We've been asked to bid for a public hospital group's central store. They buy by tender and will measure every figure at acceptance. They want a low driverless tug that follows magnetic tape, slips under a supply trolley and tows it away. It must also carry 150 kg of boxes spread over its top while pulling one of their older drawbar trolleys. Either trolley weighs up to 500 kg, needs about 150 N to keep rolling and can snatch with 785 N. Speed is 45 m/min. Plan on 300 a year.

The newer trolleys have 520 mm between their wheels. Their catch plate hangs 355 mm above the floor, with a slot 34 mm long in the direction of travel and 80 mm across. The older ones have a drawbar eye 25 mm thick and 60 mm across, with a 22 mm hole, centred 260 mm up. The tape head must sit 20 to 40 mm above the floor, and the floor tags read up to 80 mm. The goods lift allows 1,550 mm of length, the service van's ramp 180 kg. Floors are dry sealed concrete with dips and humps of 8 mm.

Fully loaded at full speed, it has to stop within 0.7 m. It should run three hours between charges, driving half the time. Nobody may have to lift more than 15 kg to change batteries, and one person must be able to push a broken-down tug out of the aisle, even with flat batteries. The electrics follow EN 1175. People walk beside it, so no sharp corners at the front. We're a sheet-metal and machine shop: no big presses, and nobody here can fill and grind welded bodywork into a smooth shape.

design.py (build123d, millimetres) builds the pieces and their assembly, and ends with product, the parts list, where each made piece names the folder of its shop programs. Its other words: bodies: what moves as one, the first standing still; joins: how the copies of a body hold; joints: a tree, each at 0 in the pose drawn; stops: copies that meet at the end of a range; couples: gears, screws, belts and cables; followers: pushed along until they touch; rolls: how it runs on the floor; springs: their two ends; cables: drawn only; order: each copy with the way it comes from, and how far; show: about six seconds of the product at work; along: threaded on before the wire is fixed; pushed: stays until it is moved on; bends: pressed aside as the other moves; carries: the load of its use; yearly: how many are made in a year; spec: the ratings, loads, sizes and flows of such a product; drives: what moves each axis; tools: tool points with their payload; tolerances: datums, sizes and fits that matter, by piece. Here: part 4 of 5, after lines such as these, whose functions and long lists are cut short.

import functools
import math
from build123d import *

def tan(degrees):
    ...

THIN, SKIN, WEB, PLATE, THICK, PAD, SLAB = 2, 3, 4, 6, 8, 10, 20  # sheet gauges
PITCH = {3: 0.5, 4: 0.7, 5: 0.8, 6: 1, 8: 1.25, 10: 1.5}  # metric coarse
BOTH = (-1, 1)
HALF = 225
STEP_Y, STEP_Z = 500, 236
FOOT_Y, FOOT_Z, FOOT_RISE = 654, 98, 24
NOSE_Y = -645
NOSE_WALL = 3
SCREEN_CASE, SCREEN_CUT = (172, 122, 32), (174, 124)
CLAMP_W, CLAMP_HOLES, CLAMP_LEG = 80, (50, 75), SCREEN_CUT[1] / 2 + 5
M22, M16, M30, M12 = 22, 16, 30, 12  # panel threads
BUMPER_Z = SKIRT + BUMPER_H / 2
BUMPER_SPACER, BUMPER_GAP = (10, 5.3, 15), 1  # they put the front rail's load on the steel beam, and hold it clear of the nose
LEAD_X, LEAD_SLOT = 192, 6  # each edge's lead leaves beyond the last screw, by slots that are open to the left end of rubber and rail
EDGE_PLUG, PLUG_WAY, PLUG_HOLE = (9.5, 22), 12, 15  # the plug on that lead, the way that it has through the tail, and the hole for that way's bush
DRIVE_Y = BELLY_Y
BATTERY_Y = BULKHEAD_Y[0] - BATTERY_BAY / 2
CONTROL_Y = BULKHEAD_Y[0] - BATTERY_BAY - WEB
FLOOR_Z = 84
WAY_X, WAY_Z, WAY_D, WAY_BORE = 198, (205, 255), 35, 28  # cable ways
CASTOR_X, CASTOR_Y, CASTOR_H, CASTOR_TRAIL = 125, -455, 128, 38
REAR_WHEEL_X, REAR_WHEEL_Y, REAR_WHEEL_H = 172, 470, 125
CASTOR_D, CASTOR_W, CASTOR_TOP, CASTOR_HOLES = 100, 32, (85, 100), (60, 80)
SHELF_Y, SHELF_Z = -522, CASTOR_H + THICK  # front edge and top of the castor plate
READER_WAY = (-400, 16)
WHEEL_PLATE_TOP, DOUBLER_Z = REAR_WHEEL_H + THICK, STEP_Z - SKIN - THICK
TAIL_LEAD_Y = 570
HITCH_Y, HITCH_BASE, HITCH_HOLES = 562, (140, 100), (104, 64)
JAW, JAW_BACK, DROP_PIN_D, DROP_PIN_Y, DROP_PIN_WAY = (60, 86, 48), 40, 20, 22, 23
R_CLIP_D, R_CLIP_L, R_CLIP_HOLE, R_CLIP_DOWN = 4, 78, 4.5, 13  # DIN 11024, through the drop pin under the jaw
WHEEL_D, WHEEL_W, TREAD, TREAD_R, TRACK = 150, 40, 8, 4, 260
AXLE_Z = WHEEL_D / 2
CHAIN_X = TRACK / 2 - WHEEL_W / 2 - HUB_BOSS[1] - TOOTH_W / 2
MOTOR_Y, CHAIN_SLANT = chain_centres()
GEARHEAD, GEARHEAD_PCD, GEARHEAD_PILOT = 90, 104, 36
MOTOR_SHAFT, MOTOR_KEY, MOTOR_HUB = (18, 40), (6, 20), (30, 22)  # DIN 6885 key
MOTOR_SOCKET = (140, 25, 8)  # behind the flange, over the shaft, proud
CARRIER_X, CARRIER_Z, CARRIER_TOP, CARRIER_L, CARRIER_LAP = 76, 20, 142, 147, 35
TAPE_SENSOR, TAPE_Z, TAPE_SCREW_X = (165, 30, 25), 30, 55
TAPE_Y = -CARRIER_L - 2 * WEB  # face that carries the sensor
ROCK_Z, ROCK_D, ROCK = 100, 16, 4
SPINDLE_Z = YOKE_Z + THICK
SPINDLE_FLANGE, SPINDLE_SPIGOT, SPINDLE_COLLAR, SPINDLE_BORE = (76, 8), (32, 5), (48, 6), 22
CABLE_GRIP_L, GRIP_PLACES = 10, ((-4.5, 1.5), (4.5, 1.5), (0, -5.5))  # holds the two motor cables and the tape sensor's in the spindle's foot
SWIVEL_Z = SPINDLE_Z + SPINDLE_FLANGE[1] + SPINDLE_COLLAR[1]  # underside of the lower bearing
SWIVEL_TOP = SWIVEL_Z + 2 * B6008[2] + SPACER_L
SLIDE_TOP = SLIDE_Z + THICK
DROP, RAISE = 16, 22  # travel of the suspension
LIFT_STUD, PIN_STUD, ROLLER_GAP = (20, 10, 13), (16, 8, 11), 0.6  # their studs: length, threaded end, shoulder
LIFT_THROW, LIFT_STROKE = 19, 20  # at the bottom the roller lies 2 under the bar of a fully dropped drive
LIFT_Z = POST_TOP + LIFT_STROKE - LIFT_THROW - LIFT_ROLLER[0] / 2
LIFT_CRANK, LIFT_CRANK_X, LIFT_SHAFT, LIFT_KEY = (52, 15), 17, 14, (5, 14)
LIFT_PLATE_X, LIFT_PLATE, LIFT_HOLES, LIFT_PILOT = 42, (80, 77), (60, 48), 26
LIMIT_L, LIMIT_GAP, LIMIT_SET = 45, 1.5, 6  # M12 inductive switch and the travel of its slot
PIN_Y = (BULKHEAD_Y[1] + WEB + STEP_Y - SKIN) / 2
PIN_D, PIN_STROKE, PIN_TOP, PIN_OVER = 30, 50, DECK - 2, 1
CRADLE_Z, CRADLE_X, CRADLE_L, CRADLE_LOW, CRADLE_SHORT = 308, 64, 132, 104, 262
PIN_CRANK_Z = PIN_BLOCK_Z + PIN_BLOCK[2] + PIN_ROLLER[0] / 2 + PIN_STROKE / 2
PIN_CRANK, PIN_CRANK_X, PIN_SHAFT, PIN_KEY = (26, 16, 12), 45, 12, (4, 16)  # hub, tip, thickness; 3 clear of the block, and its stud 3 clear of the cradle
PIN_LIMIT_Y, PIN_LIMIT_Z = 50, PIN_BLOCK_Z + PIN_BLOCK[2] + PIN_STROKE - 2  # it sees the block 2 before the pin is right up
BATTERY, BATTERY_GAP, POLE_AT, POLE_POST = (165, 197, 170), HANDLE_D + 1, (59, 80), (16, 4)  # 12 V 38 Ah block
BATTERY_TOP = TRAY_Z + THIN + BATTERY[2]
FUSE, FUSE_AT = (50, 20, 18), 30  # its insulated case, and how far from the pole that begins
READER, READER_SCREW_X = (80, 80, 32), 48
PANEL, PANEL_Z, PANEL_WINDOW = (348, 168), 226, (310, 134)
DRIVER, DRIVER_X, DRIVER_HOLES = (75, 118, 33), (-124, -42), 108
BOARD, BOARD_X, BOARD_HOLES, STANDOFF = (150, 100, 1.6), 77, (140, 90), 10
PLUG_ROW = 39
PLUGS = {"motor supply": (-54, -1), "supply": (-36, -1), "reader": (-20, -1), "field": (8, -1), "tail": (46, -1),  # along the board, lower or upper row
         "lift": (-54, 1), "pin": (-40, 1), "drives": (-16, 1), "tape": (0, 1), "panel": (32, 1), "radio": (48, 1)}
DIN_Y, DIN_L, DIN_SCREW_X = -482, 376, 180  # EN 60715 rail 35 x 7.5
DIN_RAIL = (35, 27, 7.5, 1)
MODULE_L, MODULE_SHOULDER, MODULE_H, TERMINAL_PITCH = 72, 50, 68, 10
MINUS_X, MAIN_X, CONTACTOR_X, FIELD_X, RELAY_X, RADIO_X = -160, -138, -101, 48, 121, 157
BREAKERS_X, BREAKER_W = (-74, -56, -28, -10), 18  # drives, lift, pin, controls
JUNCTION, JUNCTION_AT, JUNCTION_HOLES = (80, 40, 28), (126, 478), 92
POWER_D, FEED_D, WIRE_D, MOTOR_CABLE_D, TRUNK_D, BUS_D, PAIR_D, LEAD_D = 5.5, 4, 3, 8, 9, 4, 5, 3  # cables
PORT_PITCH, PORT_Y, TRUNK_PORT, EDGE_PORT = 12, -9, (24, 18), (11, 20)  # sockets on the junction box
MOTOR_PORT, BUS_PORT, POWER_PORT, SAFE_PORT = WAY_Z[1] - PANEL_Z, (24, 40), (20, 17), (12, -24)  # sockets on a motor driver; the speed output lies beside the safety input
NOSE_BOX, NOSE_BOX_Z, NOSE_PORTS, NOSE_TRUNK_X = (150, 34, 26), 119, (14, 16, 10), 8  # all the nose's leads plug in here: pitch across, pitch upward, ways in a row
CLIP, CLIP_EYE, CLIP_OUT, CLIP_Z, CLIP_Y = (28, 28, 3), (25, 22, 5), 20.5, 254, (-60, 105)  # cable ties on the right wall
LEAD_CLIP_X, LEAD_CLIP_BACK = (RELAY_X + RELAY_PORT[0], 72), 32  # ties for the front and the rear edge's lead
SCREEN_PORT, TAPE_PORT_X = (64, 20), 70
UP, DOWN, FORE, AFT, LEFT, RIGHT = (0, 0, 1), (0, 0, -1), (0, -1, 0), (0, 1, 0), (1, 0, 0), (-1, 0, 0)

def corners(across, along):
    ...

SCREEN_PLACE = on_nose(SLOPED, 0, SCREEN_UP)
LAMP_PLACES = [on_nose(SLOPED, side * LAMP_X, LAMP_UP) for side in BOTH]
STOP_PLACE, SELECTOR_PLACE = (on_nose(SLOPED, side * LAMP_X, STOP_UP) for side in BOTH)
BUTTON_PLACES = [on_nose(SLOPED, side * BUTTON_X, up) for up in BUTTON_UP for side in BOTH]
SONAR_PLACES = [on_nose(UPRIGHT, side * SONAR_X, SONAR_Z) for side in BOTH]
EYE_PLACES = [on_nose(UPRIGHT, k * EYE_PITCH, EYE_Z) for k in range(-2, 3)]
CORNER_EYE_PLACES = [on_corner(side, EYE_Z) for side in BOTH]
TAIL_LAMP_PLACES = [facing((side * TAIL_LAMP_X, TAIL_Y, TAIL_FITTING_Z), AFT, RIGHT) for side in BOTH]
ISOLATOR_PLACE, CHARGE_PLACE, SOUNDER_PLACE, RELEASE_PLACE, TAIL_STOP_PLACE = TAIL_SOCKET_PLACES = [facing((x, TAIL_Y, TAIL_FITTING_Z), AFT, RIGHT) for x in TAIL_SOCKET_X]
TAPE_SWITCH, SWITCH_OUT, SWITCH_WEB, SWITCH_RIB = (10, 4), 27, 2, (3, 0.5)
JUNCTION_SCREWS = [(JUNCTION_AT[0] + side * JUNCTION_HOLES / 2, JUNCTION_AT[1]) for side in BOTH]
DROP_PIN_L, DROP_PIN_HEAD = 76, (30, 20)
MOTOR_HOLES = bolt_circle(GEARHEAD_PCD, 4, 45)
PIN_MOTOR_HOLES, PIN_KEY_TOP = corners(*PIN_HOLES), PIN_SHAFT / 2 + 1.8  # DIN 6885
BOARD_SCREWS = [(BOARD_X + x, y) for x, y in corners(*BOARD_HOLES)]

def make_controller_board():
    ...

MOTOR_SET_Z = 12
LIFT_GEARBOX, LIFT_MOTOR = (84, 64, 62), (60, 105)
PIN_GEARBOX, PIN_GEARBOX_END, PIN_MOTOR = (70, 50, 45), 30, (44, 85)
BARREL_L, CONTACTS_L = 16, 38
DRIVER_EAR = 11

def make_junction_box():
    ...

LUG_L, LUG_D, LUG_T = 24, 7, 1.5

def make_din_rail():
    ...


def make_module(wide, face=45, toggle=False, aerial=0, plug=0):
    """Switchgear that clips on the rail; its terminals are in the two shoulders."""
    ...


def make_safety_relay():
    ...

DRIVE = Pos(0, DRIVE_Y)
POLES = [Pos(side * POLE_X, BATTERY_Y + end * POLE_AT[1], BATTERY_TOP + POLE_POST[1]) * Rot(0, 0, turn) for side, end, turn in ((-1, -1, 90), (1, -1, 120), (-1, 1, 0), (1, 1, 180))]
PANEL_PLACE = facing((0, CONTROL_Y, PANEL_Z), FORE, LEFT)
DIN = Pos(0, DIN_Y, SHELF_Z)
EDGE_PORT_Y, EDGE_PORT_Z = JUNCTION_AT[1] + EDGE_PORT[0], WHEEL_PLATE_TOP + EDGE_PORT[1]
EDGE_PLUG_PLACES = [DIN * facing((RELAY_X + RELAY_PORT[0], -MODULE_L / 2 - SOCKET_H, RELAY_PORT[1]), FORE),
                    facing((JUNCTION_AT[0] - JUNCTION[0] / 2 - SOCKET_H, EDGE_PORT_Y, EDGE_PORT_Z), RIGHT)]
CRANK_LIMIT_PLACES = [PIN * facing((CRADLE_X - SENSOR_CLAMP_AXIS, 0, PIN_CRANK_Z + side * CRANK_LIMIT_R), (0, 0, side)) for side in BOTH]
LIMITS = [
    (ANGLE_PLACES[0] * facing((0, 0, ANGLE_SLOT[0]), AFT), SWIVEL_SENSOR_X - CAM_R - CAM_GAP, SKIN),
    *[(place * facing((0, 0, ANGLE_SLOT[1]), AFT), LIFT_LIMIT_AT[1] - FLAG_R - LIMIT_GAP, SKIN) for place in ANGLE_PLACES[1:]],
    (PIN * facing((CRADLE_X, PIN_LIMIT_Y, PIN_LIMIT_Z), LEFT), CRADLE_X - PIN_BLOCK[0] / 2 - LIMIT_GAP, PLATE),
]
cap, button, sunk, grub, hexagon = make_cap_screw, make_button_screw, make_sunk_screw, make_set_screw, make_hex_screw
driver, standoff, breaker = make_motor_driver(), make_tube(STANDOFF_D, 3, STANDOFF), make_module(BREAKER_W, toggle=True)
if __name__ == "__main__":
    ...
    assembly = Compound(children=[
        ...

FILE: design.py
        *[PANEL_PLACE * Pos(x, y) * standoff for x, y in BOARD_SCREWS],  # Standoff
        PANEL_PLACE * Pos(BOARD_X, 0, STANDOFF) * make_controller_board(),  # Controller board-1
        *[PANEL_PLACE * Pos(x, y, STANDOFF + BOARD[2]) * cap(3, 8) for x, y in BOARD_SCREWS],  # Board screw
        DIN * make_din_rail(),  # DIN rail-1
        *[DIN * Pos(side * DIN_SCREW_X, 0, DIN_RAIL[3]) * button(5, 8) for side in BOTH],  # Rail screw
        DIN * Pos(MINUS_X, 0) * make_module(26, 20),  # Minus block-1
        DIN * Pos(MAIN_X, 0) * breaker,  # Main breaker-1
        DIN * Pos(CONTACTOR_X, 0) * make_module(36),  # Contactor-1
        DIN * Pos(BREAKERS_X[0], 0) * breaker,  # Drive breaker-1
        *[DIN * Pos(x, 0) * breaker for x in BREAKERS_X[1:]],  # Branch breaker
        DIN * Pos(FIELD_X, 0) * make_module(96, 20, plug=TRUNK_D),  # Field terminals-1
        DIN * Pos(RELAY_X, 0) * make_safety_relay(),  # Safety relay-1
        DIN * Pos(RADIO_X, 0) * make_module(22.5, aerial=80),  # Radio-1
        Pos(*JUNCTION_AT, WHEEL_PLATE_TOP) * make_junction_box(),  # Junction box-1
        *[Pos(x, y, WHEEL_PLATE_TOP + WEB) * cap(4, 10) for x, y in JUNCTION_SCREWS],  # Junction screw
    ])


# ================================================================ wiring
# Battery rail, 24 V from two 12 V 38 Ah blocks joined by a flexible link with a 63 A fuse, 50 A on 6 mm2: plus pole, main breaker, isolator in the tail, 80 A contactor.
#   The minus pole goes to the minus block; as EN 1175 asks, neither pole is joined to the frame, and all four poles are covered.
#   The charge socket, 10 A, lies on the battery side of the isolator; its contacts are touch-proof, and the third one tells the safety relay that a charger is in.
# Drive rail, 24 V 40 A behind the contactor and the drive breaker, on 4 mm2 to each motor driver (12 A, 25 A peak), which limits its own inrush.
#   Each driver feeds its motor's three phases (20 A peak), Hall sensors and spring brake through one 8 mm torsion cable, down the hollow spindle.
#   Between the grip in the spindle's foot and the first tie on the wall these cables lie free for 550, so full lock twists them 165 degrees a metre.
# Lift rail and pin rail, 24 V 6 A each, behind the contactor and a branch breaker each: the controller board switches
#   the lift motor (4 A peak) and the pin motor (4 A peak), each on a two-core cable. The contactor breaks 58 A at most.
# Control rail, 24 V 6 A ahead of the contactor: branch breaker, field terminals, selector, then controller board and safety relay.
#   The board makes its own 5 V, 0.5 A. It feeds the touch panel, radio, tape sensor and tag reader, and talks to them and to the drivers on RS-485.
#   The drivers' bus cable also feeds their logic and Hall sensors, 0.1 A each, so they report speed while the contactor is open.
# Nose: lamps, buttons, touch panel and sensors plug into the nose junction box. A trunk plugs it into the field terminals, and a safety cable
#   into the relay; both have a loop that lets the nose come 35 up and 220 forward to be unplugged. The field cable goes on to the board.
# Tail: swivel sensor, three limit switches, two crank switches, two lamps and the sounder plug into the junction box; the trunk cable takes them to the board.
#   Lift crank and pin crank each run on until their own switch reports the dead centre. The switch at the pin block only tells that the pin has sprung
#   into a trolley's socket: under a trolley's frame or under cargo the crank waits at the top, and at the bottom it has forced the pin down.
# Edges: each bumper switch has its own lead and plug. The front one goes into the safety relay, the rear one into the junction box and on by its own pair.
# Slowing: each ultrasonic sensor gives its distance, to 3 m, to an analogue input of the board. From 1.8 m the motors brake at 0.4 m/s2, which takes 320 N
#   of the wheels' 510 N with 805 kg (vehicle, deck load and trolley). The train stands after 0.81 m, outside the stop field, and drives on when the way is clear.
# Stop circuit: both stop buttons, both bumper switches, the switching outputs of both ultrasonic sensors, the charge socket and, on a cable
#   of their own, each driver's two speed pulse tracks go to the safety relay. On one cable to each driver it holds the safe torque off input and the brake's own supply.
#   A stop button or the charger drops these and the contactor, whose mirror contact it watches: all four motors lose their supply, the controller stays on.
#   An edge or the stop field, 0.7 m, drops only torque and brake supply, so lift and pin still work. After a reset the vehicle may creep away from a pressed edge.
#   The brakes bite 0.15 s after the signal: from 45 m/min, 805 kg stop in 0.11 + 0.44 m.
#   The relay mutes the field while both wheels run under 3 m/min, which includes standstill and switching on, and allows no more than that in reverse.
#   The vehicle creeps at 2.4 m/min. From 3 m/min, 805 kg stop in 7.5 + 2 mm, within the bumper's 11 of overtravel.
# Rescue: while the release key in the tail is held, the control rail opens both brakes with the torque off, and the vehicle can be pushed.
#   The tow pin is only sprung, and can be pushed down by hand.
# The leads end in plugs, ferrules or lugs; only the sockets, the edges' plugs and the battery's lugs are drawn
BEND = 3.5  # cable bend radius, in diameters
RED, DARK, SIGNAL, ORANGE = "red rubber", "black rubber", "grey rubber", "orange rubber"
LOW_WAY, HIGH_WAY = WAY_Z
LINE_Y, LOAD_Y = DIN_Y - MODULE_L / 2, DIN_Y + MODULE_L / 2  # the two wire faces of the switchgear
TERMINAL_Z, MIDDLE_TERMINAL_Z, UPPER_TERMINAL_Z = SHELF_Z + 20, SHELF_Z + 29, SHELF_Z + 39
DRIVER_FACE, DRIVER_FOOT = CONTROL_Y - WEB - DRIVER[2], PANEL_Z - DRIVER[1] / 2 + DRIVER_EAR
JUNCTION_X, JUNCTION_Y = JUNCTION_AT
JUNCTION_Z, JUNCTION_TOP = WHEEL_PLATE_TOP + JUNCTION[2] / 2, WHEEL_PLATE_TOP + JUNCTION[2]
DRIVE_BREAKER_X, LIFT_BREAKER_X, PIN_BREAKER_X, CONTROL_BREAKER_X = BREAKERS_X


def leg(body, d, points, place=Pos()):
    """Straight runs with round corners, fixed to one body."""
    path = [(place * Pos(*point)).position for point in points]
    ways = [(b - a).normalized() for a, b in zip(path, path[1:])]
    stations = [(path[0], ways[0])]
    for corner, before, after in zip(path[1:], ways, ways[1:]):
        back = BEND * d * tan(before.get_angle(after) / 2)
        stations += [(corner - before * back, before), (corner + after * back, after)]
    return [[body, [round(v, 2) for v in at], [round(v, 4) for v in way]] for at, way in (*stations, (path[-1], ways[-1]))]


def cable(d, finish, *points, moving=()):
    """moving: the legs that ride on the drive unit, ahead of the one that lies in the frame."""
    return {"d": d, "finish": finish, "through": [station for body, run in moving for station in leg(body, d, run, DRIVE)] + leg("frame", d, points)}


def behind(place, depth, run=20):
    """The end of a fitting, and a point in line behind it."""
    return [tuple((place * Pos(0, 0, -depth - more)).position) for more in (0, run)]


def lane(side, z, offset, *stations):
    """Points in line with the grommets along one wall."""
    return [(side * WAY_X + offset[0], y, z + offset[1]) for y in stations]


def to_plug(name, out):
    x, z = BOARD_X + PLUGS[name][0], PANEL_Z + PLUGS[name][1] * PLUG_ROW
    face = CONTROL_Y - STANDOFF - BOARD[2]
    return [(x, face - out, z), (x, face, z)]


def to_line(x, z=TERMINAL_Z, out=20):
    return [(x, LINE_Y - out, z), (x, LINE_Y, z)]


def to_load(x, z=TERMINAL_Z, out=20):
    return [(x, LOAD_Y + out, z), (x, LOAD_Y, z)]


def to_junction(port, z):
    return [(JUNCTION_X + port * PORT_PITCH, JUNCTION_Y + PORT_Y, level) for level in (z, JUNCTION_TOP)]


def to_bus(driver, side, out):
    return [(DRIVER_X[driver] + side * BUS_PORT[0], y, PANEL_Z + BUS_PORT[1]) for y in (DRIVER_FACE - out, DRIVER_FACE)]


def from_lug(n, run, long=LUG_L):
    return [tuple((POLES[n] * Pos(long + more, 0, LUG_D / 2)).position) for more in (0, run)]


def from_limit(n, run):
    place, out, gauge = LIMITS[n]
    return from_end(place, LIMIT_L - out, run)


def from_end(place, long, run):
    """The far end of a plug or switch that stands on its place, and a point in line beyond it."""
    return behind(place * Rot(180, 0, 0), long, run)


def jumper(d, finish, terminal, start, end, out):
    return cable(d, finish, *terminal(*start, out)[::-1], *terminal(*end, out))


def swivel_cable(n, d, finish, carrier, bend_z, corner, loop_y, offset, *onward):
    """From the carrier up through the grip and the spindle, then in a free loop aft, round to the wall and forward through the ties."""
    x, y = GRIP_PLACES[n]
    out, high = corner
    path = [(x, DRIVE_Y + y, SWIVEL_TOP), (x, DRIVE_Y + y, bend_z), (out, DRIVE_Y + y, high), (out, loop_y, high), *lane(-1, HIGH_WAY, offset, loop_y), *onward]
    stations = leg("frame", d, path)
    rising = [["slide", *station[1:]] for station in stations[:3]]
    return {"d": d, "finish": finish, "through": leg("carrier", d, [*carrier, (x, y, SPINDLE_Z - SPINDLE_SPIGOT[1] + CABLE_GRIP_L)], DRIVE) + rising + stations[3:]}


def motor_cable(n):
    way, offset, (x, y) = (-1, 1)[n], ((-6, -5), (-6, 5))[n], GRIP_PLACES[n]
    socket = (way * (MOTOR_SOCKET[0] - CARRIER_X), way * (MOTOR_Y - GEARHEAD / 2 + 1 - MOTOR_SOCKET[2]), AXLE_Z + MOTOR_SOCKET[1])
    turn = LOAD_Y + 9 - 10 * n
    return swivel_cable(n, MOTOR_CABLE_D, ORANGE, [socket, (socket[0], y, socket[2]), (x, y, socket[2] + 2)], 228 + 5 * n, (-62, 270 + 11 * n), LOOP_Y, offset,
                        *lane(-1, HIGH_WAY, offset, turn), *[(DRIVER_X[n], y, PANEL_Z + MOTOR_PORT) for y in (turn, DRIVER_FACE)])


def to_nose_box(k, row, out):
    x, z = (k - (NOSE_PORTS[2] - 1) / 2) * NOSE_PORTS[0], NOSE_BOX_Z + row * NOSE_PORTS[1] / 2
    return [(x, NOSE_BOX_BACK + out, z), (x, NOSE_BOX_BACK, z)]


def low_lead(k, place, depth):
    """To the lower row; the further out a sensor stands, the wider its lead swings."""
    end, corner = behind(place, depth, 14)
    out = 18 + 7 * abs(k - (NOSE_PORTS[2] - 1) / 2)
    return cable(LEAD_D, SIGNAL, end, *([corner] if abs(end[0]) > HALF - 50 else []), (corner[0] - 0.1 * (corner[0] - end[0]), NOSE_BOX_BACK + out, corner[2]), *to_nose_box(k, -1, out))


def nose_trunk(side, d, finish, loop_x, loop_y, plug_x):
    """From the top of the nose junction box, up behind the touch panel, and in a service loop to its plug on the rail."""
    x, y, top = side * NOSE_TRUNK_X, NOSE_BOX_BACK - NOSE_BOX[2] / 2, NOSE_BOX_Z + NOSE_BOX[1] / 2
    plug, bend = SHELF_Z + MODULE_H, BEND * d + 1
    return cable(d, finish, (x, y, top), (x, y, top + 33), (x, -570, top + 33), (x, loop_y, 302), (loop_x, loop_y, 302), (loop_x, loop_y, plug + bend), (plug_x, DIN_Y, plug + bend), (plug_x, DIN_Y, plug))


LOOP_Y, NOSE_BOX_BACK = DRIVE_Y + 165, NOSE_Y + NOSE_WALL + NOSE_BOX[2]
LUG_Z, REAR_LEAD_Y = BATTERY_TOP + POLE_POST[1] + LUG_D / 2, FOOT_Y - SKIN - CLIP_OUT
PIN_LEAD_Z = PIN_CRANK_Z + PIN_GEARBOX[0] - PIN_GEARBOX_END + PIN_MOTOR[1] - 12
LOW_FITTINGS = sorted([*[(place, 30) for place in (*EYE_PLACES, *CORNER_EYE_PLACES)], *[(place, 45) for place in SONAR_PLACES]], key=lambda fitting: fitting[0].position.X)
# each with its way in the upper row, and how far behind the box its lead turns in
HIGH_FITTINGS = [(STOP_PLACE, 0, 20), (LAMP_PLACES[0], 1, 30), (BUTTON_PLACES[0], 2, 40), (BUTTON_PLACES[2], 3, 50),
                 (BUTTON_PLACES[3], 6, 50), (BUTTON_PLACES[1], 7, 40), (LAMP_PLACES[1], 8, 30), (SELECTOR_PLACE, 9, 20)]

POWER_CABLES = [
    cable(POWER_D, DARK, *from_lug(1, 24), (60, -357, LUG_Z), (-20, -357, LUG_Z), (-100, -275, LUG_Z), (-191, -275, LUG_Z), *lane(-1, HIGH_WAY, (9, 1), -315, -396), *to_load(MINUS_X - 4, UPPER_TERMINAL_Z, 24)),
    cable(POWER_D, RED, *from_lug(0, 22), *lane(-1, HIGH_WAY, (7, 9), -296, -410), (-191, -410, 222), (MAIN_X - 12, -400, TERMINAL_Z), *to_load(MAIN_X, out=24)),
    cable(POWER_D, RED, *from_lug(3, 14, FUSE_AT + FUSE[0]), (20, BATTERY_Y + 94, LUG_Z), (-40, BATTERY_Y + 94, LUG_Z), *from_lug(2, 24)[::-1]),
    cable(POWER_D, RED, *to_line(MAIN_X, out=28)[::-1], (-182, LINE_Y - 28, TERMINAL_Z + 20), (-182, -440, LOW_WAY), *lane(-1, LOW_WAY, (-4, 5), -400, 480), *behind(ISOLATOR_PLACE * Pos(4, 0), CONTACTS_L, 36)[::-1]),
    cable(POWER_D, RED, *behind(ISOLATOR_PLACE * Pos(-4, 0), CONTACTS_L, 44), *lane(-1, LOW_WAY, (5, 4), 470, -418), *to_load(CONTACTOR_X - 8, UPPER_TERMINAL_Z, 24)),
    cable(WIRE_D, RED, *behind(CHARGE_PLACE * Pos(4, 0), CONTACTS_L, 16), *behind(ISOLATOR_PLACE * Pos(0, -6), CONTACTS_L, 16)[::-1]),
    cable(WIRE_D, DARK, *behind(CHARGE_PLACE * Pos(-4, 0), CONTACTS_L, 40), *lane(-1, LOW_WAY, (4, -6), 460, -412), *to_load(MINUS_X - 7, MIDDLE_TERMINAL_Z, 16)),
    jumper(FEED_D, RED, to_line, (CONTACTOR_X - 8, TERMINAL_Z), (DRIVE_BREAKER_X, TERMINAL_Z), 18),
    jumper(WIRE_D, RED, to_line, (CONTACTOR_X + 8, MIDDLE_TERMINAL_Z), (LIFT_BREAKER_X, MIDDLE_TERMINAL_Z), 14),
    jumper(WIRE_D, RED, to_line, (CONTACTOR_X, MIDDLE_TERMINAL_Z), (PIN_BREAKER_X, MIDDLE_TERMINAL_Z), 20),
    jumper(WIRE_D, RED, to_load, (CONTACTOR_X + 6, MIDDLE_TERMINAL_Z + 1), (CONTROL_BREAKER_X, MIDDLE_TERMINAL_Z + 1), 12),
    jumper(WIRE_D, RED, to_line, (CONTROL_BREAKER_X, UPPER_TERMINAL_Z), (FIELD_X - 4 * TERMINAL_PITCH + 2, UPPER_TERMINAL_Z + 6), 12),
    jumper(WIRE_D, DARK, to_line, (MINUS_X, SHELF_Z + 10), (FIELD_X - 4 * TERMINAL_PITCH, SHELF_Z + 10), 12),
    *[cable(FEED_D, finish, to_load(start, z)[1], (start, LOAD_Y + out, z), *[(x + pole * POWER_PORT[0], CONTROL_Y - WEB - POWER_PORT[1], level) for level in (z, DRIVER_FOOT)])
      for x, finish, start, z, out, pole in ((DRIVER_X[0], RED, DRIVE_BREAKER_X - 4, TERMINAL_Z + 4, 18, 1), (DRIVER_X[1], RED, DRIVE_BREAKER_X + 4, TERMINAL_Z + 4, 18, 1),
                                             (DRIVER_X[0], DARK, MINUS_X - 6, SHELF_Z + 12, 18, -1), (DRIVER_X[1], DARK, MINUS_X + 6, SHELF_Z + 12, 18, -1))],
    *[cable(WIRE_D, finish, *to_load(start, z, out)[::-1], (0, LOAD_Y + out, z), *[(x + dx, y, up + dz) for x, y, up in to_plug("motor supply", 32 + dx)])
      for finish, start, z, out, dx, dz in ((RED, LIFT_BREAKER_X, TERMINAL_Z - 2, 26, -1.5, 1.5), (RED, PIN_BREAKER_X, TERMINAL_Z + 4, 18, 1.5, 1.5), (DARK, MINUS_X, SHELF_Z + 6, 12, 0, -1.5))],
    cable(BUS_D, DARK, *to_load(FIELD_X - 30, UPPER_TERMINAL_Z, 16)[::-1], *to_plug("supply", 26)),
    motor_cable(0), motor_cable(1),
    cable(PAIR_D, DARK, (LIFT_PLATE_X + THICK + LIFT_GEARBOX[2] / 2, DRIVE_Y + LIFT_GEARBOX[0] / 2 + LIFT_MOTOR[1], LIFT_Z), (LIFT_PLATE_X + THICK + LIFT_GEARBOX[2] / 2, 240, LIFT_Z), *lane(1, HIGH_WAY, (-5, -4), 240, -390), (193, -432, 274), (60, -432, 274), *to_plug("lift", 49)),
    cable(PAIR_D, DARK, (CRADLE_X + PLATE + (PIN_GEARBOX[2] + PIN_MOTOR[0]) / 2, PIN_Y, PIN_LEAD_Z), (170, PIN_Y, PIN_LEAD_Z), (170, 360, 251), *lane(1, HIGH_WAY, (5, -4), 325, -424), *to_plug("pin", 41)),
]
SIGNAL_CABLES = [
    swivel_cable(2, BUS_D, SIGNAL, [*[(TAPE_PORT_X, TAPE_Y - TAPE_SENSOR[1] / 2, z) for z in (TAPE_Z + TAPE_SENSOR[2], 126)], (56, -50, 126), *[(x, GRIP_PLACES[2][1], 115) for x in (56, 0)]],
                 228, (-72, 278), LOOP_Y - 18, (3, -5), *lane(-1, HIGH_WAY, (3, -5), -428), (-160, -428, 300), (20, -428, 300), *to_plug("tape", 34)),
    cable(BUS_D, SIGNAL, (0, BATTERY_Y - READER[1] / 2, FLOOR_Z - READER[2] / 2), (0, READER_WAY[0], FLOOR_Z - READER[2] / 2), (0, READER_WAY[0], SHELF_Z + 20), (50, -420, SHELF_Z + 20), *to_plug("reader", 36)),
    cable(BUS_D, SIGNAL, *to_bus(1, 1, 20)[::-1], (10, -420, 280), (35, -414, 280), *to_plug("drives", 28)),
    cable(BUS_D, SIGNAL, *to_bus(0, 1, 18)[::-1], *to_bus(1, -1, 18)),
    cable(BUS_D, SIGNAL, *behind(SCREEN_PLACE * Pos(*SCREEN_PORT), SCREEN_CASE[2], 24), (24, -548, 168), *to_nose_box(5, 1, 58)),
    cable(BUS_D, SIGNAL, *to_load(FIELD_X + 22, UPPER_TERMINAL_Z, 16)[::-1], (FIELD_X + 22, LOAD_Y + 30, 215), *to_plug("panel", 28)),
    nose_trunk(-1, TRUNK_D, SIGNAL, -150, DIN_Y, FIELD_X),
    cable(BUS_D, SIGNAL, *to_load(RADIO_X, UPPER_TERMINAL_Z, 26)[::-1], *to_plug("radio", 34)),
    cable(TRUNK_D, SIGNAL, *to_load(FIELD_X + 37, UPPER_TERMINAL_Z, 10)[::-1], *to_plug("field", 26)),
    cable(TRUNK_D, SIGNAL, *[(JUNCTION_X + TRUNK_PORT[0], y, WHEEL_PLATE_TOP + TRUNK_PORT[1]) for y in (JUNCTION_Y - JUNCTION[1] / 2, 420)], *lane(1, LOW_WAY, (-4, -4), 340, -432), *to_plug("tail", 49)),
    *[low_lead(k + (k > 4), *fitting) for k, fitting in enumerate(LOW_FITTINGS)],
    *[cable(BUS_D, ORANGE if place is STOP_PLACE else SIGNAL, *behind(place, CONTACTS_L, 20), *to_nose_box(k, 1, out)) for place, k, out in HIGH_FITTINGS],
    cable(LEAD_D, SIGNAL, *lane(1, LOW_WAY, (-5, 7), 220, 400), *to_junction(0.5, LOW_WAY), moving=[("slide", [(x, y - DRIVE_Y, z) for x, y, z in from_limit(0, 12)])]),
    cable(LEAD_D, SIGNAL, *from_limit(1, 20), (150, -35, LIFT_Z), *lane(1, HIGH_WAY, (4, 6), 20, 400), *to_junction(2.5, HIGH_WAY)),
    cable(LEAD_D, SIGNAL, *from_limit(2, 110), (150, 255, 270), *lane(1, HIGH_WAY, (-4, 6), 255, 400), *to_junction(1.5, HIGH_WAY)),
    cable(LEAD_D, SIGNAL, *from_limit(3, 32), *to_junction(-0.5, PIN_LIMIT_Z)),
    cable(LEAD_D, SIGNAL, *from_end(CRANK_LIMIT_PLACES[0], LIMIT_L, 12), (96, 430, 90), (96, 430, 180), *to_junction(-2.5, 180)),
    cable(LEAD_D, SIGNAL, *from_end(CRANK_LIMIT_PLACES[1], LIMIT_L, 14), (53, 471, 275), *to_junction(-1.5, 275)),
    *[cable(BUS_D, SIGNAL, *behind(place, CONTACTS_L, run), *[(JUNCTION_X + port * PORT_PITCH, JUNCTION_Y + JUNCTION[1] / 2 + out, JUNCTION_Z) for out in (24, 0)])
      for place, run, port in ((TAIL_LAMP_PLACES[0], 16, -2), (SOUNDER_PLACE, 20, 0), (TAIL_LAMP_PLACES[1], 20, 2))],
]
STOP_CABLES = [
    nose_trunk(1, PAIR_D, ORANGE, 195, DIN_Y - 18, RELAY_X),
    cable(LEAD_D, ORANGE, (LEAD_X, NOSE_Y - BUMPER_GAP - SWITCH_OUT, BUMPER_Z), (LEAD_X, -613, BUMPER_Z), *[(LEAD_CLIP_X[0], y, 46) for y in (-613, -555)], *from_end(EDGE_PLUG_PLACES[0], EDGE_PLUG[1], 12)[::-1]),
    cable(LEAD_D, ORANGE, *[(LEAD_X, y, BUMPER_Z) for y in (FOOT_Y + SWITCH_OUT, REAR_LEAD_Y)], *[(0, y, BUMPER_Z) for y in (REAR_LEAD_Y, TAIL_LEAD_Y)],
          (0, TAIL_LEAD_Y, EDGE_PORT_Z), *from_end(EDGE_PLUG_PLACES[1], EDGE_PLUG[1], 40)[::-1]),
    cable(LEAD_D, ORANGE, *[(x, EDGE_PORT_Y, EDGE_PORT_Z) for x in (JUNCTION_X + JUNCTION[0] / 2, 204)], *lane(1, LOW_WAY, (6, -7), 460, -412), *to_load(RELAY_X + 15, TERMINAL_Z - 6, 16)),
    cable(BUS_D, ORANGE, *behind(TAIL_STOP_PLACE, CONTACTS_L, 30), *lane(1, LOW_WAY, (8, 0), 510, -420), (182, -428, TERMINAL_Z + 4), *to_load(RELAY_X + 15, TERMINAL_Z + 4, 16)),
    cable(BUS_D, ORANGE, *behind(RELEASE_PLACE, CONTACTS_L, 44), *lane(1, LOW_WAY, (3, 7), 490, -396), (176, -402, 216), (174, -414, 166), *to_load(RELAY_X + 15, TERMINAL_Z + 10, 18)),
    cable(LEAD_D, ORANGE, *behind(CHARGE_PLACE * Pos(0, 6), CONTACTS_L, 14), (30, 572, 200), *behind(TAIL_STOP_PLACE * Pos(4, 6), CONTACTS_L, 14)[::-1]),
    jumper(BUS_D, ORANGE, to_line, (RELAY_X - 15, TERMINAL_Z - 5), (CONTACTOR_X + 10, TERMINAL_Z - 5), 20),
    jumper(BUS_D, ORANGE, to_load, (RELAY_X - 15, SHELF_Z + 10), (FIELD_X + 20, SHELF_Z + 10), 16),
    # to each driver its safe torque off and brake supply, and from each its speed pulses
    *[cable(BUS_D, ORANGE, *to_load(RELAY_X - 18 + 5 * k, UPPER_TERMINAL_Z, 18)[::-1], (RELAY_X - 18 + 5 * k, LOAD_Y + 18, 230 + 5 * k), (x, LOAD_Y + 18, 230 + 5 * k),
            *[(x, DRIVER_FACE - out, PANEL_Z + SAFE_PORT[1]) for out in (20, 0)])
      for k, x in enumerate(x + side * SAFE_PORT[0] for x in DRIVER_X[::-1] for side in BOTH[::-1])],
]
CABLES = POWER_CABLES + SIGNAL_CABLES + STOP_CABLES


# ================================================================ pieces
YELLOW, ZINC, STEEL = "#f2c80a paint", "zinc steel", "mild steel S235"
BLACK, GREY = "black plastic", "light grey plastic"

def made(names, material, finish):
    return {name: {"folder": name.lower().replace(" ", "_"), "material": material, "finish": finish} for name in names}


def standard(name, *pieces, **more):
    return {piece: {"bought": name, **more} for piece in pieces}


def unit(name, material, finish, grams, *threads, **more):
    return {"bought": name, "material": material, "finish": finish, "grams": grams, **({"threads": list(threads)} if threads else {}), **more}


def thread(male, size, start, end, pitch=None):
    return {"male": male, "d": size, "pitch": pitch or PITCH[size], "from": list(start), "to": list(end)}


def barrel(size):
    return thread(True, size, (0, 0, 0), (0, 0, -BARREL_L), 1 if size == M16 else 1.5)


def ring_nut(size):
    return unit(f"panel ring nut M{size}", "brass", "nickel", size / 3, thread(False, size, (0, 0, 0), (0, 0, -5), 1 if size == M16 else 1.5))


def copies(name, first, last=None):
    return [f"{name}-{k}" for k in (range(first, last + 1) if last else range(1, first + 1))]


DRIVE_MOTOR = "brushless gear motor 24 V 200 W, 3000 rpm, 20:1 gearbox, Hall sensors, 1 N m spring brake"
LIFT_MOTOR_NAME = "worm gear motor 24 V 60 W, 7.5 rpm, 25 N m, self-locking, shaft 14 mm"
PIN_MOTOR_NAME = "worm gear motor 24 V 40 W, 20 rpm, 10 N m, self-locking, shaft 12 mm"
SWIVEL_CASTOR = "swivel castor with ball-bearing wheel, polyurethane 100 x 32, 128 high, 150 kg"
FIXED_CASTOR = "fixed castor with ball-bearing wheel, polyurethane 100 x 32, 125 high, 150 kg"
STOP_COLLAR = "polyurethane-coated steel collar 8.4 x 22 x 30"
WHEEL_BEARING = "ball bearing 6204-2RS C3, 20 x 47 x 14"
SWIVEL_BEARING = "ball bearing 6008-2RS, 40 x 68 x 15"
LAMP, BUTTON = "LED signal lamp 24 V 1 W, green dome, 22 mm", "panel push button 22 mm, 1 NO, 24 V"
STOP, SELECTOR = "emergency stop button 22 mm, twist release, 2 NC", "selector switch 22 mm, off-on, 24 V 6 A"
ISOLATOR, SCREEN = "battery isolator switch 63 A, 22 mm", "touch panel 7 inch, 24 V 7 W, RS-485"
RELEASE = "key switch 22 mm, spring return, 2 NO, 24 V 6 A"
LIFT_FOLLOWER, PIN_FOLLOWER = "cam follower KR19, 19 x 11, stud M8 x 20", "cam follower KR16, 16 x 11, stud M6 x 16"
CAPS = {"Black": BLACK, "Green": "#58f078 plastic", "Yellow": "#e0b010 plastic"}

PIECES = {
    **made(["Left wall", "Right wall", "Tail sheet", "Ledge", "Hoop", "Control bulkhead", "Bulkhead", "Tongue", "Battery floor", "Castor plate", "Wheel plate",
            "Hitch doubler", "Tail web", "Seat", "Bumper beam", "Bumper arm", "Front lid", "Drive lid", "Pin lid"], STEEL, YELLOW),
    **made(["Nose"], "ABS", YELLOW),
    **made(["Hitch base", "Hitch jaw", "Carrier base", "Carrier side", "Chain guard", "Yoke plate", "Yoke cheek", "Stop arm", "Slide plate", "Bridge", "Lift motor plate",
            "Switch angle", "Pin cradle", "Battery tray", "Battery strap", "Electrical plate", "Screen clamp", "End washer", "Pin crank", "Nose bracket", "Tray handle"], STEEL, ZINC),
    **made(["Counterweight"], STEEL, "black paint"),
    **made(["Lift bar"], "wear steel 450 HB", "blackened steel"),
    **made(["Axle", "Rock pin", "Spindle", "Swivel housing", "Inner spacer", "Outer spacer", "Sleeve", "Lift crank"], "steel C45", "blackened steel"),
    **made(["Drop pin"], "steel C45", ZINC),
    **made(["Post", "Tow pin"], "hardened shaft steel", "steel"),
    **made(["Hub", "Axle block", "Pin block"], "aluminium 6061-T6", "aluminium"),
    **made(["Bumper rail"], "aluminium 6063-T6", "aluminium"),
    **made(["Bumper rubber", "Bumper cap"], "rubber EPDM", "black rubber"),
    **made(["Tape bracket"], "stainless steel 304", "stainless steel"),
    **made(["Tread"], "TPU", "#7a3b2a plastic"),
    **made(["Suspension spring"], "spring steel", "blackened steel"),
    **made(["Controller board"], "FR4", "green"),

    # Screws in steel and aluminium are set with medium thread locker, save those of the lids and the battery poles; it is no join here
    **standard("ISO10642 M4x8", "Nose screw", finish=YELLOW),
    **standard("ISO10642 M4x10", "Lid screw", finish=YELLOW),
    **standard("ISO10642 M5x14", "Pin motor screw"),
    **standard("ISO10642 M6x16", "Spindle screw"),
    **standard("ISO10642 M6x20", "Block screw"),
    **standard("ISO10642 M8x20", "Hitch bolt"),
    **standard("ISO10642 M10x30", "Lift bar screw"),
    **standard("ISO4762 M3x8", "Board screw"),
    **standard("ISO4762 M4x8", "Clamp screw", "Guard screw", "Reader screw", "Driver screw", "Plate screw"),
    **standard("ISO4762 M4x10", "Angle screw", "Junction screw", "Tape bracket screw"),
    **standard("ISO4762 M4x20", "Arm screw"),
    **standard("ISO4762 M4x25", "Sensor clamp screw"),
    **standard("ISO4762 M5x12", "Sprocket screw"),
    **standard("ISO4762 M5x14", "Sleeve screw"),
    **standard("ISO4762 M6x10", "Ball bush screw"),
    **standard("ISO4762 M6x12", "Pole screw"),
    **standard("ISO4762 M6x16", "Housing screw", "Lift motor screw"),
    **standard("ISO4762 M6x25", "Flag screw"),
    **standard("ISO4762 M8x40", "Buffer screw"),
    **standard("ISO4762 M8x70", "Weight bolt"),
    **standard("ISO4762 M10x16", "Cradle bolt"),
    **standard("ISO4762 M10x20", "Bridge bolt"),
    **standard("ISO4017 M5x16", "Rear bumper screw"),
    **standard("ISO4017 M5x30", "Front bumper screw"),
    **standard("ISO4017 M8x20", "Motor screw"),  # a spanner reaches these behind the wheel, to tension the chain
    **standard("ISO7380 M4x35", "Tape sensor screw"),
    **standard("ISO7380 M5x8", "Rail screw"),
    **standard("ISO7380 M6x16", "Handle screw"),
    **standard("ISO7380 M8x10", "Castor bolt"),
    **standard("ISO7380 M8x20", "Axle screw", "Pin screw"),
    **standard("ISO7380 M10x20", "Post foot screw"),
    **standard("ISO4026 M5x6", "Sprocket set screw"),
    **standard("ISO4026 M5x8", "Crank set screw"),
    **standard("ISO4032 M6", "Rod nut", "Anchor nut"),
    **standard("ISO7040 M5", "Bumper nut"),
    **standard("ISO4035 M6", "Pin roller nut"),
    **standard("ISO4035 M8", "Lift roller nut"),
    **standard("ISO7089 M4", "Tape bracket washer"),
    **standard("ISO7089 M6", "Pole washer"),
    **standard("ISO7089 M10", "Bridge washer"),
    **standard("DIN137 M6", "Wave washer"),
    **standard("ISO2338 5x16", "Arm dowel"),
    **standard("ISO2338 6x24", "Nose peg"),
    **standard("ISO4035 M12x1", "Limit switch nut"),
    **standard("DIN315 M6", "Wing nut"),
    **standard("ROD M6x200", "Battery rod"),
    **standard("STANDOFF M3x10", "Standoff"),
    "Wheel bearing inner": unit(WHEEL_BEARING, "steel", "steel", 35),
    "Wheel bearing outer": unit(WHEEL_BEARING, "steel", "steel", 70),
    "Swivel bearing inner": unit(SWIVEL_BEARING, "steel", "steel", 70),
    "Swivel bearing outer": unit(SWIVEL_BEARING, "steel", "steel", 120),
    "Hub circlip": unit("bore circlip DIN 472 47 x 1.75", "spring steel", "blackened steel", 7, flexible=True),
    "Swivel circlip": unit("bore circlip DIN 472 68 x 2.5", "spring steel", "blackened steel", 18, flexible=True),
    "Rock circlip": unit("shaft circlip DIN 471 16 x 1", "spring steel", "blackened steel", 1, flexible=True),
    "Rock bush": unit("sintered bronze flanged bush 16 x 20 x 18", "sintered bronze", "bronze", 16),
    "Post bush": unit("compact linear ball bush KH2540, 25 x 35 x 40, sealed", "steel", "steel", 66),
    "Post washer": unit("large washer ISO7093 M10, 30 x 2.5", "steel", ZINC, 12),
    "Axle set screw": unit("cone-point set screw ISO 4027 M8 x 20", "steel", "blackened steel", 6, thread(True, 8, (0, 0, 0), (0, 0, -17))),
    "Bumper spacer": unit("round spacer M5 x 15, bore 5.3, outside 10", "steel", ZINC, 7),
    "R-clip": unit("R-clip 4 mm, for 16 to 20 mm pin, DIN11024, zinc-plated", "spring steel", ZINC, 18, flexible=True),
    "Ball bush": unit("long flanged linear ball bearing LMF30LUU, 30 x 45 x 123, sealed", "steel", "steel", 720),
    "Motor key": unit("parallel key DIN 6885 A 6 x 6 x 20", "steel C45", "steel", 5),
    "Lift key": unit("parallel key DIN 6885 A 5 x 5 x 14", "steel C45", "steel", 2),
    "Pin key": unit("parallel key DIN 6885 A 4 x 4 x 16", "steel C45", "steel", 2),
    "Guide screw": unit("shoulder screw ISO 7379 8 x 30, M6", "steel", "blackened steel", 19, thread(True, 6, (0, 0, 0), (0, 0, -11))),
    "Spring anchor": unit("shoulder screw ISO 7379 8 x 16, M6", "steel", "blackened steel", 14, thread(True, 6, (0, 0, 0), (0, 0, -11))),
    "Pin spring": unit("extension spring 16 x 1.6, free length 85, 0.6 N/mm, 12 N initial tension, closed eyes", "spring steel", ZINC, 28),
    "Buffer core": unit(STOP_COLLAR, "steel", ZINC, 34),
    "Swivel buffer": unit(STOP_COLLAR, "polyurethane rubber", "black rubber", 6),
    "Grommet": unit("rubber grommet 35 x 28 for 4 mm sheet", "rubber", "black rubber", 4),
    "Lead bush": unit("rubber cable bush for a 6 mm hole, 3.5 x 10", "rubber", "black rubber", 0.3),
    "Plug bush": unit("rubber cable bush for a 15 mm hole, 12 x 8", "rubber", "black rubber", 0.8),
    "Peg grommet": unit("rubber grommet 10 x 6 for 4 mm sheet", "rubber", "black rubber", 0.7),
    "Cable bush": unit("rubber cable bush for a 22 mm hole, 19 x 10", "rubber", "black rubber", 1.5),
    "Cable grip": unit("slit rubber multi-cable insert for a 22 mm hole, 2 x 8 and 1 x 4", "rubber", "black rubber", 3),
    "Cable clip": unit("self-adhesive cable tie mount 28 x 28, with its tie", "PA6", BLACK, 4),
    "Wiper ring": unit("rubber wiper grommet 30 x 36 for 3 mm sheet", "rubber", "black rubber", 3),
    "Clamp pad": unit("self-adhesive rubber strip 8 x 4, 90 long", "rubber EPDM", "black rubber", 3),
    "Finger grip": unit("flush finger pull 48 x 14, snap-in", "PA6", BLACK, 4),

    "Castor head": unit(SWIVEL_CASTOR, ZINC, ZINC, 295),
    "Castor fork": unit(SWIVEL_CASTOR, ZINC, ZINC, 304),
    "Castor wheel": unit(SWIVEL_CASTOR, "polyurethane", "dark grey plastic", 198),
    "Rear fork": unit(FIXED_CASTOR, ZINC, ZINC, 334),
    "Rear wheel": unit(FIXED_CASTOR, "polyurethane", "dark grey plastic", 256),
    "Drive motor": unit(DRIVE_MOTOR, "aluminium", "dark grey paint", 4200, *[thread(False, 8, (x, y, 0), (x, y, -16)) for x, y in MOTOR_HOLES]),
    "Drive motor shaft": unit(DRIVE_MOTOR, "steel", "steel", 140),
    "Motor sprocket": unit("sprocket 06B-1, 14 teeth, bore 18, keyway 6", "steel C45", "steel", 95, thread(False, 5, (0, MOTOR_HUB[0] / 2, MOTOR_SET_Z), (0, MOTOR_SHAFT[0] / 2, MOTOR_SET_Z))),
    "Wheel sprocket": unit("plate sprocket 06B-1, 21 teeth, bore 32, four holes", "steel C45", "steel", 85),
    "Chain": unit("roller chain 06B-1, simplex, 38 pitches", "steel", "grey steel", 150),
    "Lift motor": unit(LIFT_MOTOR_NAME, "aluminium", "dark grey paint", 2200, *[thread(False, 6, (x, y, 0), (x, y, -12)) for x, y in corners(*LIFT_HOLES)]),
    "Lift motor shaft": unit(LIFT_MOTOR_NAME, "steel", "steel", 55),
    "Lift roller stud": unit(LIFT_FOLLOWER, "steel", "steel", 14, thread(True, 8, (0, 0, LIFT_STUD[1] - LIFT_STUD[0]), (0, 0, -LIFT_STUD[0]))),
    "Lift roller": unit(LIFT_FOLLOWER, "steel", "steel", 16),
    "Pin motor": unit(PIN_MOTOR_NAME, "aluminium", "dark grey paint", 1100, *[thread(False, 5, (x, y, 0), (x, y, -10)) for x, y in PIN_MOTOR_HOLES]),
    "Pin motor shaft": unit(PIN_MOTOR_NAME, "steel", "steel", 38),
    "Pin roller stud": unit(PIN_FOLLOWER, "steel", "steel", 7, thread(True, 6, (0, 0, PIN_STUD[1] - PIN_STUD[0]), (0, 0, -PIN_STUD[0]))),
    "Pin roller": unit(PIN_FOLLOWER, "steel", "steel", 12),

    "Touch panel": unit(SCREEN, "ABS", "#3a3a42 plastic", 480, *[thread(False, 4, (x, y, -SCREEN_CASE[2]), (x, y, 8 - SCREEN_CASE[2])) for x, y in corners(*CLAMP_HOLES)]),
    "Touch glass": unit(SCREEN, "glass", "#c8f8f8 plastic", 50),
    "Lamp": unit(LAMP, "PC", "#7fe08a plastic", 22, barrel(M22)),
    "Lamp lens": unit(LAMP, "PC", "#58f078 plastic", 8),
    "Stop button": unit(STOP, "PA6", "#e8b820 plastic", 40, barrel(M22)),
    "Stop mushroom": unit(STOP, "PA6", "#d8352a plastic", 9),
    "Selector": unit(SELECTOR, "PA6", "chrome", 35, barrel(M22)),
    "Selector knob": unit(SELECTOR, "PA6", BLACK, 4),
    **{f"{colour} button": unit(f"{colour.lower()} {BUTTON}", "brass", "chrome", 28, barrel(M22)) for colour in CAPS},
    **{f"{colour} button cap": unit(f"{colour.lower()} {BUTTON}", "PC", finish, 1) for colour, finish in CAPS.items()},
    "Small legend plate": unit("self-adhesive legend plate 26 x 14, blank", "PVC", "#d8ccc8 plastic", 0.3),
    "Tall legend plate": unit("self-adhesive legend plate 28 x 42, blank", "PVC", "#d8ccc8 plastic", 1),
    "Number plate": unit("self-adhesive number plate 50 x 60, blank", "PVC", "#86b8c8 plastic", 3),
    "Ultrasonic sensor": unit("ultrasonic obstacle sensor M30, 24 V, 3 m, with a monitored switching output and a distance output 0 to 10 V", "PBT", "#3a2018 plastic", 70, barrel(M30)),
    "Infrared sensor": unit("infrared obstacle sensor M16, 24 V, 0.8 m", "PBT", "#3a2018 plastic", 18, barrel(M16)),
    "Isolator": unit(ISOLATOR, "PA6", BLACK, 70, barrel(M22)),
    "Isolator knob": unit(ISOLATOR, "PA6", "#d8352a plastic", 8),
    "Charge socket": unit("charging socket 22 mm, 3 touch-proof female contacts, 10 A, fused", "PA6", BLACK, 30, barrel(M22)),
    "Release switch": unit(RELEASE, "PA6", "chrome", 45, barrel(M22)),
    "Release key": unit(RELEASE, "brass", "nickel", 8),
    "Sounder": unit("panel buzzer 24 V, 22 mm", "PA6", BLACK, 20, barrel(M22)),
    "M16 nut": ring_nut(M16),
    "M22 nut": ring_nut(M22),
    "M30 nut": ring_nut(M30),
    "Bumper switch": unit("pressure-sensitive tape switch 10 x 4, 24 V, 8k2 end resistor", "PVC", GREY, 30),
    "Edge plug": unit("moulded push-in plug 8 mm, 3 pins, keyed, 24 V", "PVC", BLACK, 4),
    "Limit switch": unit("inductive proximity switch M12 x 1, flush, 4 mm on all metals, 24 V PNP", "brass", "nickel", 25, thread(True, M12, (0, 0, 0), (0, 0, LIMIT_L), 1)),
    "Crank switch": unit("inductive proximity switch, smooth 12 mm barrel, flush, 4 mm on all metals, 24 V PNP", "brass", "nickel", 25),
    "Sensor clamp": unit("slit clamp block for a 12 mm sensor, two M4 holes", "PA6", BLACK, 7),
    "Swivel sensor": unit("analogue inductive sensor M12 x 1, 0 to 6 mm, 24 V, output 0 to 10 V", "brass", "nickel", 25, thread(True, M12, (0, 0, 0), (0, 0, LIMIT_L), 1)),
    "Tape sensor": unit("magnetic guide sensor 165 x 30 x 25, 24 V, RS-485", "aluminium", BLACK, 250),
    "Tag reader": unit("RFID tag reader 24 V, RS-485", "PBT", BLACK, 250),
    "Battery": unit("sealed lead-acid battery 12 V 38 Ah", "ABS", "dark grey plastic", 12500, *[thread(False, 6, (POLE_AT[0], side * POLE_AT[1], BATTERY[2] + POLE_POST[1]), (POLE_AT[0], side * POLE_AT[1], BATTERY[2] - 8)) for side in BOTH]),
    "Battery fuse": unit("pole-mounted battery fuse 63 A, 32 V, in an insulated holder, M6 tab", "PA6", BLACK, 45),
    "Red pole cover": unit("red rubber boot for a battery terminal, M6", "rubber", "red rubber", 4),
    "Black pole cover": unit("black rubber boot for a battery terminal, M6", "rubber", "black rubber", 4),
    "Battery lug": unit("ring terminal 6 mm2, M6", "copper", "tin", 4),
    "Motor driver": unit("brushless motor driver 24 V, 12 A, 25 A peak, inrush limit, safe torque off, separately fed logic and brake output, two-track speed pulse output, RS-485", "aluminium", BLACK, 300),
    "DIN rail": unit("DIN rail 35 x 7.5, 376 long", ZINC, ZINC, 125),
    "Minus block": unit("distribution terminal block 80 A, rail mounting", "PA6", "blue plastic", 70),
    "Main breaker": unit("DC circuit breaker 50 A, rail mounting", "PA6", GREY, 110),
    "Drive breaker": unit("DC circuit breaker 40 A, rail mounting", "PA6", GREY, 110),
    "Branch breaker": unit("DC circuit breaker 6 A, rail mounting", "PA6", GREY, 110),
    "Contactor": unit("DC contactor 80 A, coil 24 V, mirror contact, rail mounting", "PA6", GREY, 350),
    "Field terminals": unit("interface module, 25-way plug to terminals, rail mounting", "PA6", "grey plastic", 180),
    "Safety relay": unit("configurable safety relay 24 V, 20 inputs, two for 8k2 edges and four that count speed and direction, 4 outputs, contactor monitoring, rail mounting", "PA6", "#e8b820 plastic", 280),
    "Radio": unit("radio modem 24 V with rod aerial, RS-485, rail mounting", "PA6", BLACK, 120),
    "Junction box": unit("sensor junction box, 9 ways and one fed through, 24 V", "PBT", BLACK, 130),
    "Nose junction box": unit("sensor junction box, 20 ways, two trunk plugs, 24 V", "PBT", BLACK, 200),
}


# ================================================================ what moves
def wheel_body(n):
    pair = 2 * n - 1, 2 * n
    return [f"Hub-{n}", f"Tread-{n}", f"Wheel sprocket-{n}", f"Hub circlip-{n}", *copies("Wheel bearing outer", *pair), *copies("Sprocket screw", 4 * n - 3, 4 * n)]


BODIES = {
    "frame": ["Left wall-1"],
    "slide": ["Slide plate-1", "Swivel housing-1", "Outer spacer-1", "Swivel circlip-1", "Lift bar-1", "Switch angle-1", "Swivel sensor-1", *copies("Housing screw", 4),
              *[copy for name in ("Post", "Post washer", "Post foot screw", "Lift bar screw", "Swivel bearing outer", "Buffer core", "Swivel buffer", "Buffer screw", "Angle screw", "Limit switch nut") for copy in copies(name, 2)]],
    "yoke": ["Yoke plate-1", "Spindle-1", "Stop arm-1", "Cable bush-1", "Cable grip-1", "Rock pin-1", *copies("Spindle screw", 4), *copies("Arm screw", 4),
             *[copy for name in ("Yoke cheek", "Swivel bearing inner", "Inner spacer", "Rock circlip", "Arm dowel") for copy in copies(name, 2)]],
    "carrier": ["Carrier base-1", "Axle block-1", "Axle-1", "Tape bracket-1", "Tape sensor-1", *copies("Motor screw", 8),
                *[copy for name in ("Block screw", "Wheel bearing inner", "Guard screw") for copy in copies(name, 4)],
                *[copy for name in ("Carrier side", "Axle set screw", "Drive motor", "Chain", "End washer", "Axle screw", "Chain guard", "Tape bracket washer", "Tape bracket screw", "Tape sensor screw", "Rock bush") for copy in copies(name, 2)]],
    "left wheel": wheel_body(1),
    "right wheel": wheel_body(2),
    **{f"{side} motor": [f"{name}-{n}" for name in ("Drive motor shaft", "Motor key", "Motor sprocket", "Sprocket set screw")] for n, side in ((1, "left"), (2, "right"))},
    "lift crank": ["Lift motor shaft-1", "Lift key-1", "Lift crank-1", "Flag screw-1", "Lift roller stud-1", "Lift roller nut-1"],
    "lift roller": ["Lift roller-1"],
    "pin crank": ["Pin motor shaft-1", "Pin key-1", "Pin crank-1", "Crank set screw-1", "Pin roller stud-1", "Pin roller nut-1"],
    "pin roller": ["Pin roller-1"],
    "tow pin": ["Tow pin-1", "Pin block-1", "End washer-3", "Pin screw-1", *copies("Guide screw", 2), *copies("Spring anchor", 2)],
    "drop pin": ["Drop pin-1"],
    "clip": ["R-clip-1"],
    **{f"{side} {name.lower()}": [f"{name}-{n}"] for n, side in ((1, "right"), (2, "left")) for name in ("Castor fork", "Castor wheel", "Rear wheel")},
}


def joint(name, kind, on, at, axis, moves=None, **more):
    return {"name": name, "type": kind, "on": on, "moves": moves or name, "at": list(at), "axis": list(axis), **more}


JOINTS = [
    joint("lift", "slide", "frame", (0, DRIVE_Y, SLIDE_TOP), UP, "slide", range=[-DROP, RAISE]),
    joint("swivel", "hinge", "slide", (0, DRIVE_Y, SWIVEL_Z), UP, "yoke", range=[-90, 90]),
    # The floor sets the rock; it swings freely through its range only once the drive is raised
    joint("rock", "hinge", "yoke", (0, DRIVE_Y, ROCK_Z), AFT, "carrier", range=[-ROCK, ROCK], holds_by="load", after={"lift crank": 180}),
    *[joint(f"{side} wheel", "hinge", "carrier", (way * TRACK / 2, DRIVE_Y, AXLE_Z), LEFT) for way, side in ((1, "left"), (-1, "right"))],
    *[joint(f"{side} motor", "hinge", "carrier", (way * CHAIN_X, DRIVE_Y - way * MOTOR_Y, AXLE_Z), LEFT) for way, side in ((1, "left"), (-1, "right"))],
    joint("lift crank", "hinge", "frame", (LIFT_CRANK_X, DRIVE_Y, LIFT_Z), LEFT),
    joint("lift roller", "hinge", "lift crank", (LIFT_CRANK_X, DRIVE_Y, LIFT_Z - LIFT_THROW), LEFT),
    joint("pin crank", "hinge", "frame", (PIN_CRANK_X, PIN_Y, PIN_CRANK_Z), LEFT),
    joint("pin roller", "hinge", "pin crank", (PIN_CRANK_X, PIN_Y, PIN_CRANK_Z - PIN_STROKE / 2), LEFT),
    joint("tow pin", "slide", "frame", (0, PIN_Y, CRADLE_Z), UP, range=[-PIN_OVER, PIN_STROKE + PIN_OVER]),
    joint("drop pin", "slide", "frame", (0, HITCH_Y + DROP_PIN_Y, STEP_Z), UP, range=[0, DROP_PIN_L + 5], comes_out=True, holds_by="hand", after={"clip": R_CLIP_L}),
    joint("clip", "slide", "frame", (0, HITCH_Y + DROP_PIN_Y, STEP_Z + THICK + JAW[2] - R_CLIP_DOWN), RIGHT, range=[0, R_CLIP_L], comes_out=True, holds_by=["R-clip-1", "Drop pin-1"]),
    *[part for way, side in ((-1, "right"), (1, "left")) for part in (
        joint(f"{side} castor fork", "hinge", "frame", (way * CASTOR_X, CASTOR_Y, CASTOR_H), UP),
        joint(f"{side} castor wheel", "hinge", f"{side} castor fork", (way * CASTOR_X, CASTOR_Y + CASTOR_TRAIL, CASTOR_D / 2), LEFT),
        joint(f"{side} rear wheel", "hinge", "frame", (way * REAR_WHEEL_X, REAR_WHEEL_Y, CASTOR_D / 2), LEFT))],
]


def joins(kind, first, *others):
    return [[first, other, kind] for other in others]


WALLS = ["Left wall-1", "Right wall-1"]
JOINS = [
    # MIG fillet welds
    *[weld for wall in WALLS for weld in joins("weld", wall, "Tail sheet-1", "Hoop-1", "Control bulkhead-1", *copies("Bulkhead", 2), "Battery floor-1", "Castor plate-1", "Wheel plate-1", "Hitch doubler-1")],
    *[weld for n, wall in ((1, "Right wall-1"), (2, "Left wall-1")) for weld in joins("weld", f"Ledge-{n}", wall, "Hoop-1", "Control bulkhead-1", *copies("Bulkhead", 2), "Tail sheet-1")],
    *joins("weld", "Hoop-1", "Tongue-1", "Castor plate-1"),
    *joins("weld", "Control bulkhead-1", "Castor plate-1", "Battery floor-1"),
    *joins("weld", "Bulkhead-1", "Battery floor-1", "Seat-1"), *joins("weld", "Bulkhead-2", "Seat-2", "Seat-3"),
    *joins("weld", "Tail sheet-1", "Seat-4", "Hitch doubler-1", "Wheel plate-1"),
    *[weld for web in copies("Tail web", 2) for weld in joins("weld", web, "Hitch doubler-1", "Wheel plate-1")],
    *[weld for arm in copies("Bumper arm", 2) for weld in joins("weld", arm, "Castor plate-1", "Bumper beam-1")],
    *joins("weld", "Hitch base-1", "Hitch jaw-1"), *joins("weld", "Carrier base-1", *copies("Carrier side", 2)),
    *joins("weld", "Yoke plate-1", *copies("Yoke cheek", 2)), *joins("weld", "Bridge-1", "Lift motor plate-1"),

    *[join for k, wall in enumerate(["Control bulkhead-1", *copies("Bulkhead", 2)]) for join in joins("snap", wall, *copies("Grommet", 4 * k + 1, 4 * k + 4))],
    *joins("snap", "Pin lid-1", "Wiper ring-1"),
    *joins("glue", "Touch panel-1", "Touch glass-1"),
    *[[button, button.replace("-", " cap-"), "press"] for button in ("Black button-1", "Black button-2", "Green button-1", "Yellow button-1")],
    *joins("glue", "Right wall-1", *copies("Cable clip", 2)), *joins("glue", "Bumper beam-1", "Cable clip-3"), *joins("glue", "Tail sheet-1", "Cable clip-4"),
    *joins("glue", "Nose-1", "Nose junction box-1", *copies("Nose bracket", 2), "Number plate-1", *copies("Clamp pad", 2), *copies("Small legend plate", 3), *copies("Tall legend plate", 2)),
    *joins("snap", "Nose-1", *copies("Finger grip", 2)), *joins("snap", "Right wall-1", "Finger grip-3"), *joins("snap", "Left wall-1", "Finger grip-4"),
